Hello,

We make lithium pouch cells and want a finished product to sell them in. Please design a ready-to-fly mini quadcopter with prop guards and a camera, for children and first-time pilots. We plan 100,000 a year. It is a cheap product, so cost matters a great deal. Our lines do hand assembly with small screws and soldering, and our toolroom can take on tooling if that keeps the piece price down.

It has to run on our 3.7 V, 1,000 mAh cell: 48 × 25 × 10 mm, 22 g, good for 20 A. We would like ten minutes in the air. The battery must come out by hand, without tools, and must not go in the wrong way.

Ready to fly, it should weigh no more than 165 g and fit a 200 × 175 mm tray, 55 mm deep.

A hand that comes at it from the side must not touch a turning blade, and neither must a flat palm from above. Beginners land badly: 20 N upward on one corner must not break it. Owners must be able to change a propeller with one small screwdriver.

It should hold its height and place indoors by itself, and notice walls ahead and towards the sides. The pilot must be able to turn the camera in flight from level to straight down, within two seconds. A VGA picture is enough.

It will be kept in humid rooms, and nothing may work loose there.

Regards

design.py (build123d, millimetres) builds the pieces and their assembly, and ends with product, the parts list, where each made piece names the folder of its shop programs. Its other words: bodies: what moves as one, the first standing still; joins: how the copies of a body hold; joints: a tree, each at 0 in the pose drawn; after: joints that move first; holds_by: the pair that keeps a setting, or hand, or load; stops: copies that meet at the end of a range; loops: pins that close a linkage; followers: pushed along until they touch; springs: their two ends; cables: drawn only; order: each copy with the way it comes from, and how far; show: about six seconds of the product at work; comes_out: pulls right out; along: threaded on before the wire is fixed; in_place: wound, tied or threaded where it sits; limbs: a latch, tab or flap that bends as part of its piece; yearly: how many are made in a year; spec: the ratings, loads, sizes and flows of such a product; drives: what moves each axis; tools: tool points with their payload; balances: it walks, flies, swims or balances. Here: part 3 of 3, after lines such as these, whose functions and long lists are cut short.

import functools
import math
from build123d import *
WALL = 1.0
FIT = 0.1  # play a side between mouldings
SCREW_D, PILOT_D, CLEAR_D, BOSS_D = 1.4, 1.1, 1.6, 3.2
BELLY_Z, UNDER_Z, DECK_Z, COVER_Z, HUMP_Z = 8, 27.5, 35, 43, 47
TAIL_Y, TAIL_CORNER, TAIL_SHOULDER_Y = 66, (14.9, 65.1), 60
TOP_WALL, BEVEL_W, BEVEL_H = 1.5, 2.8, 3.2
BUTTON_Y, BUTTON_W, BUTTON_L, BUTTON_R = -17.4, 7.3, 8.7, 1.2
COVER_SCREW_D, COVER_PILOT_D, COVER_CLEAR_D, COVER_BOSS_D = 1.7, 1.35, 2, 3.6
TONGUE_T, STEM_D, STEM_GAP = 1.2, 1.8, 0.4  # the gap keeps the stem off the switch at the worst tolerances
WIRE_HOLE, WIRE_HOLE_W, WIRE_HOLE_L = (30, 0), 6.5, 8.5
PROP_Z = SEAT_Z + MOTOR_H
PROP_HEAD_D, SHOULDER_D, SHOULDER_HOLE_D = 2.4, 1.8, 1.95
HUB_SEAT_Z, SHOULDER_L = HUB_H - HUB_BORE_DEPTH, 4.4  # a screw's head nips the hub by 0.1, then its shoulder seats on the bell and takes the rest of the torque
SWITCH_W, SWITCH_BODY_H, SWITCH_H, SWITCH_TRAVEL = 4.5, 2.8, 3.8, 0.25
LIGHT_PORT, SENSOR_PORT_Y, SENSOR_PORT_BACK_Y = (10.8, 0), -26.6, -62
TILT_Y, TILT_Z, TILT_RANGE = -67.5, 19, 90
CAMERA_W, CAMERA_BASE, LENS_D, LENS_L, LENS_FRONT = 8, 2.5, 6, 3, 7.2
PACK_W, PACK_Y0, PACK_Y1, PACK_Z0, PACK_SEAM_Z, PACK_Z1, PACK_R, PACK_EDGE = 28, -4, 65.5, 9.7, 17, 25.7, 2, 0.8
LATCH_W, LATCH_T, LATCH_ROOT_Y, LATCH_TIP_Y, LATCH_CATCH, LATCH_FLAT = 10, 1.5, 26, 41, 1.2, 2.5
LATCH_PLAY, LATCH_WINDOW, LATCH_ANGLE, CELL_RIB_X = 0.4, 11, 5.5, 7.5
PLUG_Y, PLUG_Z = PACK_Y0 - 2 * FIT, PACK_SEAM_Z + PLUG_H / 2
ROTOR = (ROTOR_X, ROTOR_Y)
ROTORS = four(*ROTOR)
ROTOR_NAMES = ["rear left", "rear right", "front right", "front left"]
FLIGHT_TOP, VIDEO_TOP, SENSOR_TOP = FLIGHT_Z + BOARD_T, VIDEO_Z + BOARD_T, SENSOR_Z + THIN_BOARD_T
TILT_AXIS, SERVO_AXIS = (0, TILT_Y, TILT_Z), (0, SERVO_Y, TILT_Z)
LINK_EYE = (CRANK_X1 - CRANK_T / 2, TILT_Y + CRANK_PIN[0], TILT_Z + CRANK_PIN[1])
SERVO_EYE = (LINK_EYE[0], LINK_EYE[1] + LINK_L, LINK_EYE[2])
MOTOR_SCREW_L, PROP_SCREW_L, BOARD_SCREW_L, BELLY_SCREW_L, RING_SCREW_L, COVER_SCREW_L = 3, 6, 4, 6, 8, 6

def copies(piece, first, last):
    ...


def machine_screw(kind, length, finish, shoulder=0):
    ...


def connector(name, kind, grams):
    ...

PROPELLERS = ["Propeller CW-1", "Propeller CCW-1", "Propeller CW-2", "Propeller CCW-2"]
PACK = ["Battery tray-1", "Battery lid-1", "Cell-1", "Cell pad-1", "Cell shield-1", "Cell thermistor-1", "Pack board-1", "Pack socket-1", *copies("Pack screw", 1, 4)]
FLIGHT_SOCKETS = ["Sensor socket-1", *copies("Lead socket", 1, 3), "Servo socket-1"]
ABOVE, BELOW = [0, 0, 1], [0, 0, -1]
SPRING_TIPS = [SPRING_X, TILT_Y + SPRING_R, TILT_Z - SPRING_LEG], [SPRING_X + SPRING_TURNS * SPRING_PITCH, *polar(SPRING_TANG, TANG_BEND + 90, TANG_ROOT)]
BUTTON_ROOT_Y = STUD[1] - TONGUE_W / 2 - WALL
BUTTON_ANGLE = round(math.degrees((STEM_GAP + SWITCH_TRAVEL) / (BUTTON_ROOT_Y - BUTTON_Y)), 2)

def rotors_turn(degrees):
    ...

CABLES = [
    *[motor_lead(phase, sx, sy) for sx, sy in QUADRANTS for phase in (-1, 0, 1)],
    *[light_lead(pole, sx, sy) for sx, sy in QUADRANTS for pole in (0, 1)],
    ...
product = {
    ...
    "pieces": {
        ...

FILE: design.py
        "Camera module": {"bought": "VGA camera module 8 x 8, 2.8 V 0.1 W, on a 12-way ribbon", "material": "PC", "finish": "#101828 plastic", "grams": 0.5},
        "Light strip": {"bought": "flexible LED filament 130 mm, 3 V 0.2 W", "material": "silicone", "finish": "white plastic", "grams": 0.3},
        "Cell": {"bought": "lithium-polymer pouch cell 102548, 3.7 V 1000 mAh 20C", "material": "aluminium", "finish": "aluminium", "grams": 22},
        "Cell thermistor": {"bought": "film NTC thermistor 10k, B 3435, on two leads", "material": "PET", "finish": "#c08a30 plastic", "grams": 0.03},
        "Battery plug": {"bought": "keyed 2+1 pin battery plug, 2 mm pins at 5 mm, 15 A, 30 A burst", "material": "PA6", "finish": "yellow plastic", "grams": 0.6},
        "Pack socket": {"bought": "keyed 2+1 pin battery socket, 2 mm contacts at 5 mm, 15 A, 30 A burst", "material": "PA6", "finish": "yellow plastic", "grams": 0.6},
        **connector("Servo", "JST SH 3-way 1 A", 0.05),
        **connector("Lead", "JST SH 4-way 1 A", 0.06), **connector("Sensor", "JST SH 6-way 1 A", 0.08),
        "Motor screw": machine_screw(f"JCIS 10-70 M1.4x{MOTOR_SCREW_L}", MOTOR_SCREW_L, "blackened steel"),
        "Propeller screw": machine_screw(f"M1.4x{PROP_SCREW_L} with {SHOULDER_D} x {SHOULDER_L} shoulder,", PROP_SCREW_L, "chrome", SHOULDER_L),
        "Board screw": {"bought": f"TAPPING {SCREW_D}x{BOARD_SCREW_L}"},
        "Crank screw": {"bought": f"TAPPING {SCREW_D}x{BOARD_SCREW_L}"},
        "Belly screw": {"bought": f"TAPPING {SCREW_D}x{BELLY_SCREW_L}"},
        "Pack screw": {"bought": f"TAPPING {SCREW_D}x{BELLY_SCREW_L}"},
        "Ring screw": {"bought": f"TAPPING {SCREW_D}x{RING_SCREW_L}"},
        "Cover screw": {"bought": f"TAPPING {COVER_SCREW_D}x{COVER_SCREW_L}"},
    },
    "bodies": {
        "airframe": ["Lower frame-1"],
        **{f"{name} propeller": [f"Motor bell-{k + 1}", PROPELLERS[k], *copies("Propeller screw", 2 * k + 1, 2 * k + 2)] for k, name in enumerate(ROTOR_NAMES)},
        "camera": ["Cradle left-1", "Cradle right-1", "Camera module-1", "Crank-1", "Crank screw-1"],
        "servo arm": ["Servo output-1", "Crank-2", "Crank screw-2"],
        "push rod": ["Tilt link-1"],
        "pack": PACK,
        "plunger": ["Switch plunger-1"],
    },
    "joins": [
        ["Nose panel-1", "Top cover-1", "glue"], ["Tail light-1", "Top cover-1", "glue"], ["Power button-1", "Top cover-1", "glue"],
        *[[guard, "Upper frame-1", "snap"] for guard in copies("Guard", 1, 2)],
        ["Switch case-1", "Flight board-1", "solder"], ["Barometer collar-1", "Flight board-1", "glue"], ["Barometer foam-1", "Barometer collar-1", "glue"],
        ["Cradle right-1", "Cradle left-1", "glue"], ["Camera module-1", "Cradle left-1", "glue"], ["Camera module-2", "Video board-1", "glue"],
        ["Servo pad-1", "Servo strap-1", "glue"], *[[baffle, "Sensor board-1", "glue"] for baffle in copies("Sensor baffle", 1, 3)],
        ["Cell pad-1", "Battery lid-1", "glue"], ["Cell shield-1", "Cell-1", "glue"], ["Pack socket-1", "Pack board-1", "solder"],
        ["Cell thermistor-1", "Cell-1", "glue"], ["Crank-1", "Cradle left-1", "press"], ["Crank-2", "Servo output-1", "press"],
        *[[socket, "Flight board-1", "solder"] for socket in FLIGHT_SOCKETS], ["Lead socket-4", "Video board-1", "solder"], ["Sensor socket-2", "Sensor board-1", "solder"],
        *[[socket.replace("socket", "plug"), socket, "press"] for socket in [*FLIGHT_SOCKETS, "Lead socket-4", "Sensor socket-2"]],
    ],
    "joints": [
        *[{"name": f"{name} rotor", "type": "hinge", "on": "airframe", "moves": f"{name} propeller", "at": [x, y, PROP_Z], "axis": ABOVE} for name, (x, y) in zip(ROTOR_NAMES, ROTORS)],
        {"name": "tilt", "type": "hinge", "on": "airframe", "moves": "camera", "at": TILT_AXIS, "axis": [1, 0, 0], "range": [0, TILT_RANGE]},
        {"name": "servo", "type": "hinge", "on": "airframe", "moves": "servo arm", "at": SERVO_AXIS, "axis": [1, 0, 0]},
        {"name": "rod", "type": "hinge", "on": "servo arm", "moves": "push rod", "at": SERVO_EYE, "axis": [1, 0, 0]},
        {"name": "battery", "type": "slide", "on": "airframe", "moves": "pack", "at": [0, PACK_Y0, PLUG_Z], "axis": [0, 1, 0], "range": [0, TAIL_Y - PACK_Y0], "comes_out": True, "after": {"latch": LATCH_ANGLE}, "holds_by": ["Battery tray-1", "Belly cover-1"]},
        {"name": "switch", "type": "slide", "on": "airframe", "moves": "plunger", "at": [0, BUTTON_Y, FLIGHT_TOP], "axis": ABOVE, "range": [-SWITCH_TRAVEL, 0]},
    ],
    "loops": [{"between": ["push rod", "camera"], "at": LINK_EYE, "axis": [1, 0, 0]}],
    "springs": [{"copy": "Tilt spring-1", "from": ["airframe", SPRING_TIPS[0]], "to": ["camera", SPRING_TIPS[1]]}],
    "limbs": [
        {"name": "latch", "of": "Battery tray-1", "box": [[-LATCH_W / 2 - FIT, LATCH_ROOT_Y, BELLY_Z - WALL], [LATCH_W / 2 + FIT, LATCH_TIP_Y + FIT, PACK_Z0 + WALL + FIT]], "at": [0, LATCH_ROOT_Y, PACK_Z0 + WALL - LATCH_T / 2], "axis": [1, 0, 0], "range": [0, LATCH_ANGLE]},
        {"name": "button", "of": "Power button-1", "box": [[-BUTTON_W, BUTTON_Y - BUTTON_L, FLIGHT_TOP], [BUTTON_W, BUTTON_ROOT_Y, HUMP_Z]], "at": [0, BUTTON_ROOT_Y, COVER_Z - TOP_WALL - TONGUE_T / 2], "axis": [1, 0, 0], "range": [0, BUTTON_ANGLE]},
    ],
    "followers": [{"joint": "switch", "between": ["Switch plunger-1", "button"], "toward": 1}],
    "stops": [{"joint": "battery", "at": 0, "between": ["Battery tray-1", "Belly cover-1"]}],
    "drives": [
        # 25,000 rpm is the controller's limit; with its propeller a rotor hovers near 15,000 and reaches 20,000, for 1.6 times the weight
        *[{"joint": f"{name} rotor", "by": [f"Motor stator-{k + 1}", f"Motor bell-{k + 1}"], "rated": 0.0025, "peak": 0.0045, "speed": 150000, "brake": False} for k, name in enumerate(ROTOR_NAMES)],
        {"joint": "tilt", "by": ["Servo case-1", "Servo output-1"], "rated": 0.005, "peak": 0.015, "speed": 60, "brake": False},
    ],
    "tools": [{"on": "Camera module-1", "at": [0, TILT_Y - LENS_FRONT, TILT_Z], "payload_kg": 0}],
    "balances": True,
    # Rails: VBAT, 3.7 V from the cell through a 25 A fuse, the pack's protection (it trips from 19 A) and the battery plug, 7.5 A hovering and 18 A in bursts, when it sags to 2.9 V;
    #   VSW, VBAT behind the power latch, 0.9 A; 3.3 V, 0.1 A on the flight board, whose chips run down to 1.9 V;
    #   3.3 V, 0.42 A on the video board, from a regulator behind a step-up converter, which hold it down to a VBAT of 2.4 V; 2.8 V, 0.07 A for the cameras.
    # Each motor: a three-phase bridge (12 A P switches, 5 A N switches, all on at 3 V) with its own controller on VBAT, 4.3 A peak, by three 26 AWG leads soldered to J1..J4.
    #   Back voltage stands for an encoder; when it is lost, the controller shuts the stalled motor off.
    # Cell thermistor: by the plug's third pin to J8. The controller lands at 60 C; the USB lead's charger reads the same pin and charges from 0 to 45 C.
    # Light strips: VBAT through a resistor and a low-side switch, by two leads each to J5 and J6. Obstacle sensor: 3.3 V, by six ways to J7.
    # Servo: VSW and a pulse line, by three ways to J9. Video board: VSW and a serial line, by four ways to J10; each camera by its ribbon.
    # Gyro, barometer, radio, battery gauge and power button are on the flight board. The firmware stops the motors; pulling the pack is the hard disconnect.
    "cables": CABLES,
    "order": [
        {"put": ["Lower frame-1"]},
        *[{"put": [f"Motor stator-{k}", f"Motor bell-{k}"], "from": ABOVE, "travel": 30} for k in range(1, 5)],
        {"put": copies("Motor screw", 1, 12), "from": BELOW, "travel": 20},
        {"put": PROPELLERS, "from": ABOVE, "travel": 20},
        {"put": copies("Propeller screw", 1, 8), "from": ABOVE, "travel": 15},
        {"put": ["Battery plug-1"], "from": BELOW, "travel": 25},
        {"group": "controller", "steps": [
            {"put": ["Flight board-1"]},
            {"put": ["Switch case-1", "Switch plunger-1"], "from": ABOVE, "travel": 10},
            {"put": FLIGHT_SOCKETS[:-2], "from": ABOVE, "travel": 10},
            {"put": FLIGHT_SOCKETS[-2:], "from": BELOW, "travel": 10},
            {"put": ["Barometer collar-1"], "from": ABOVE, "travel": 10},
            {"put": ["Barometer foam-1"], "from": ABOVE, "travel": 10}]},
        {"put": ["@controller"], "from": ABOVE, "travel": 20},
        {"put": ["Sensor visor-1"], "from": ABOVE, "travel": 20},
        {"group": "obstacle sensor", "steps": [
            {"put": ["Sensor board-1"]},
            {"put": ["Sensor socket-2"], "from": ABOVE, "travel": 8},
            {"put": copies("Sensor baffle", 1, 3), "from": ABOVE, "travel": 8},
            {"put": ["Sensor plug-2"], "from": [0, 1, 0], "travel": 6}]},
        {"put": ["@obstacle sensor"], "from": ABOVE, "travel": 20},
        {"put": copies("Board screw", 1, 6), "from": ABOVE, "travel": 20},
        {"put": ["Sensor plug-1"], "path": [[0, -4, 0], [0, 0, 15]]},
        # The lights go on while the waist is open: each plug comes up through its wire hole and straight into its socket
        *[step for k, (name, strips) in enumerate((("left light", (1, 4)), ("right light", (2, 3)))) for step in (
            {"group": name, "steps": [{"put": [f"Light ring-{k + 1}"]}, {"put": [f"Light strip-{n}" for n in strips], "from": ABOVE, "travel": 8}]},
            {"put": [f"@{name}"], "from": BELOW, "travel": 30})],
        {"put": copies("Ring screw", 1, 2), "from": BELOW, "travel": 30},
        *[{"put": [f"Lead plug-{k}"], "path": [[side * (WIRE_HOLE[0] - LIGHT_PORT[0] + WALL / 2), 0, 0], [0, 0, -20]]} for k, side in ((1, 1), (2, -1))],
        # The motors' leads are drawn through the seats' slots, pressed under their clips and soldered before the frames close
        {"put": ["Upper frame-1"], "from": ABOVE, "travel": 20},
        {"put": copies("Guard", 1, 2), "from": ABOVE, "travel": 25},
        {"put": copies("Ring screw", 3, 16), "from": BELOW, "travel": 30},
        {"group": "linkage", "steps": [
            {"put": ["Crank-1"]},
            {"put": ["Tilt link-1"], "in_place": "threaded"},
            {"put": ["Crank-2"], "along": "Tilt link-1"}]},
        {"group": "tilt drive", "steps": [
            {"put": ["Cradle left-1"]},
            {"put": ["Camera module-1"], "from": [-1, 0, 0], "travel": 15},
            {"put": ["Cradle right-1"], "from": [-1, 0, 0], "travel": 15},
            {"put": ["Tilt spring-1"], "from": [-1, 0, 0], "travel": 8},
            {"put": ["@linkage"], "from": [1, 0, 0], "travel": 10},
            {"put": ["Servo case-1", "Servo output-1"], "from": [-1, 0, 0], "travel": 10},
            {"put": copies("Crank screw", 1, 2), "from": [1, 0, 0], "travel": 10}]},
        {"group": "video", "steps": [
            {"put": ["Video board-1"]},
            {"put": ["Lead socket-4"], "from": ABOVE, "travel": 8},
            {"put": ["Lead plug-4"], "from": [0, -1, 0], "travel": 6},
            {"put": ["Camera module-2"], "from": BELOW, "travel": 10}]},
        {"group": "strap", "steps": [{"put": ["Servo strap-1"]}, {"put": ["Servo pad-1"], "from": BELOW, "travel": 5}]},
        {"group": "belly", "steps": [
            {"put": ["Belly cover-1"]},
            {"put": ["@video"], "from": ABOVE, "travel": 25},
            {"put": copies("Board screw", 7, 8), "from": ABOVE, "travel": 20},
            {"put": ["@tilt drive"], "from": ABOVE, "travel": 20},
            {"put": ["@strap"], "from": ABOVE, "travel": 10},
            {"put": copies("Board screw", 9, 10), "from": ABOVE, "travel": 12}]},
        {"put": ["Servo plug-1", "Lead plug-3"], "from": BELOW, "travel": 12},
        {"put": ["@belly"], "from": BELOW, "travel": 30},
        {"put": copies("Belly screw", 1, 8), "from": BELOW, "travel": 35},
        {"group": "cover", "steps": [
            {"put": ["Top cover-1"]},
            {"put": ["Tail light-1", "Power button-1"], "from": BELOW, "travel": 15},
            {"put": ["Nose panel-1"], "from": ABOVE, "travel": 5}]},
        {"put": ["@cover"], "from": ABOVE, "travel": 20},
        {"put": copies("Cover screw", 1, 4), "from": BELOW, "travel": 45},
        {"group": "protection", "steps": [{"put": ["Pack board-1"]}, {"put": ["Pack socket-1"], "from": ABOVE, "travel": 8}]},
        {"group": "lid", "steps": [{"put": ["Battery lid-1"]}, {"put": ["Cell pad-1"], "from": BELOW, "travel": 12}]},
        # The cell's tabs are welded to the board before both go in; they are listed one after the other
        {"group": "battery pack", "steps": [
            {"put": ["Battery tray-1"]},
            {"put": ["Cell shield-1"], "from": ABOVE, "travel": 12},
            {"put": ["Cell-1"], "from": ABOVE, "travel": 12},
            {"put": ["@protection"], "from": ABOVE, "travel": 12},
            {"put": ["Cell thermistor-1"], "from": ABOVE, "travel": 5},
            {"put": ["@lid"], "from": ABOVE, "travel": 12},
            {"put": copies("Pack screw", 1, 4), "from": ABOVE, "travel": 15}]},
        {"put": ["@battery pack"], "from": [0, 1, 0], "travel": 85},
    ],
    "show": [
        {"move": {"button": BUTTON_ANGLE}, "seconds": 0.3},
        {"move": {"button": 0}, "light": True, "seconds": 0.3},
        {"move": rotors_turn(720), "seconds": 1.2, "steady": True},
        {"move": {**rotors_turn(2880), "tilt": TILT_RANGE}, "seconds": 2.2, "steady": True},
        {"move": {**rotors_turn(5040), "tilt": 0}, "seconds": 2.2, "steady": True},
    ],
    "spec": {"size": [180, 155, 47], "grams": 138.5, "volts": 3.7, "watts": 28, "run_hours": 0.167,
             "loads": [{"on": "Lower frame-1", "newtons": 20, "way": ABOVE, "at": [*ROTOR, 0]}]},  # a landing at 15 g on one leg
}
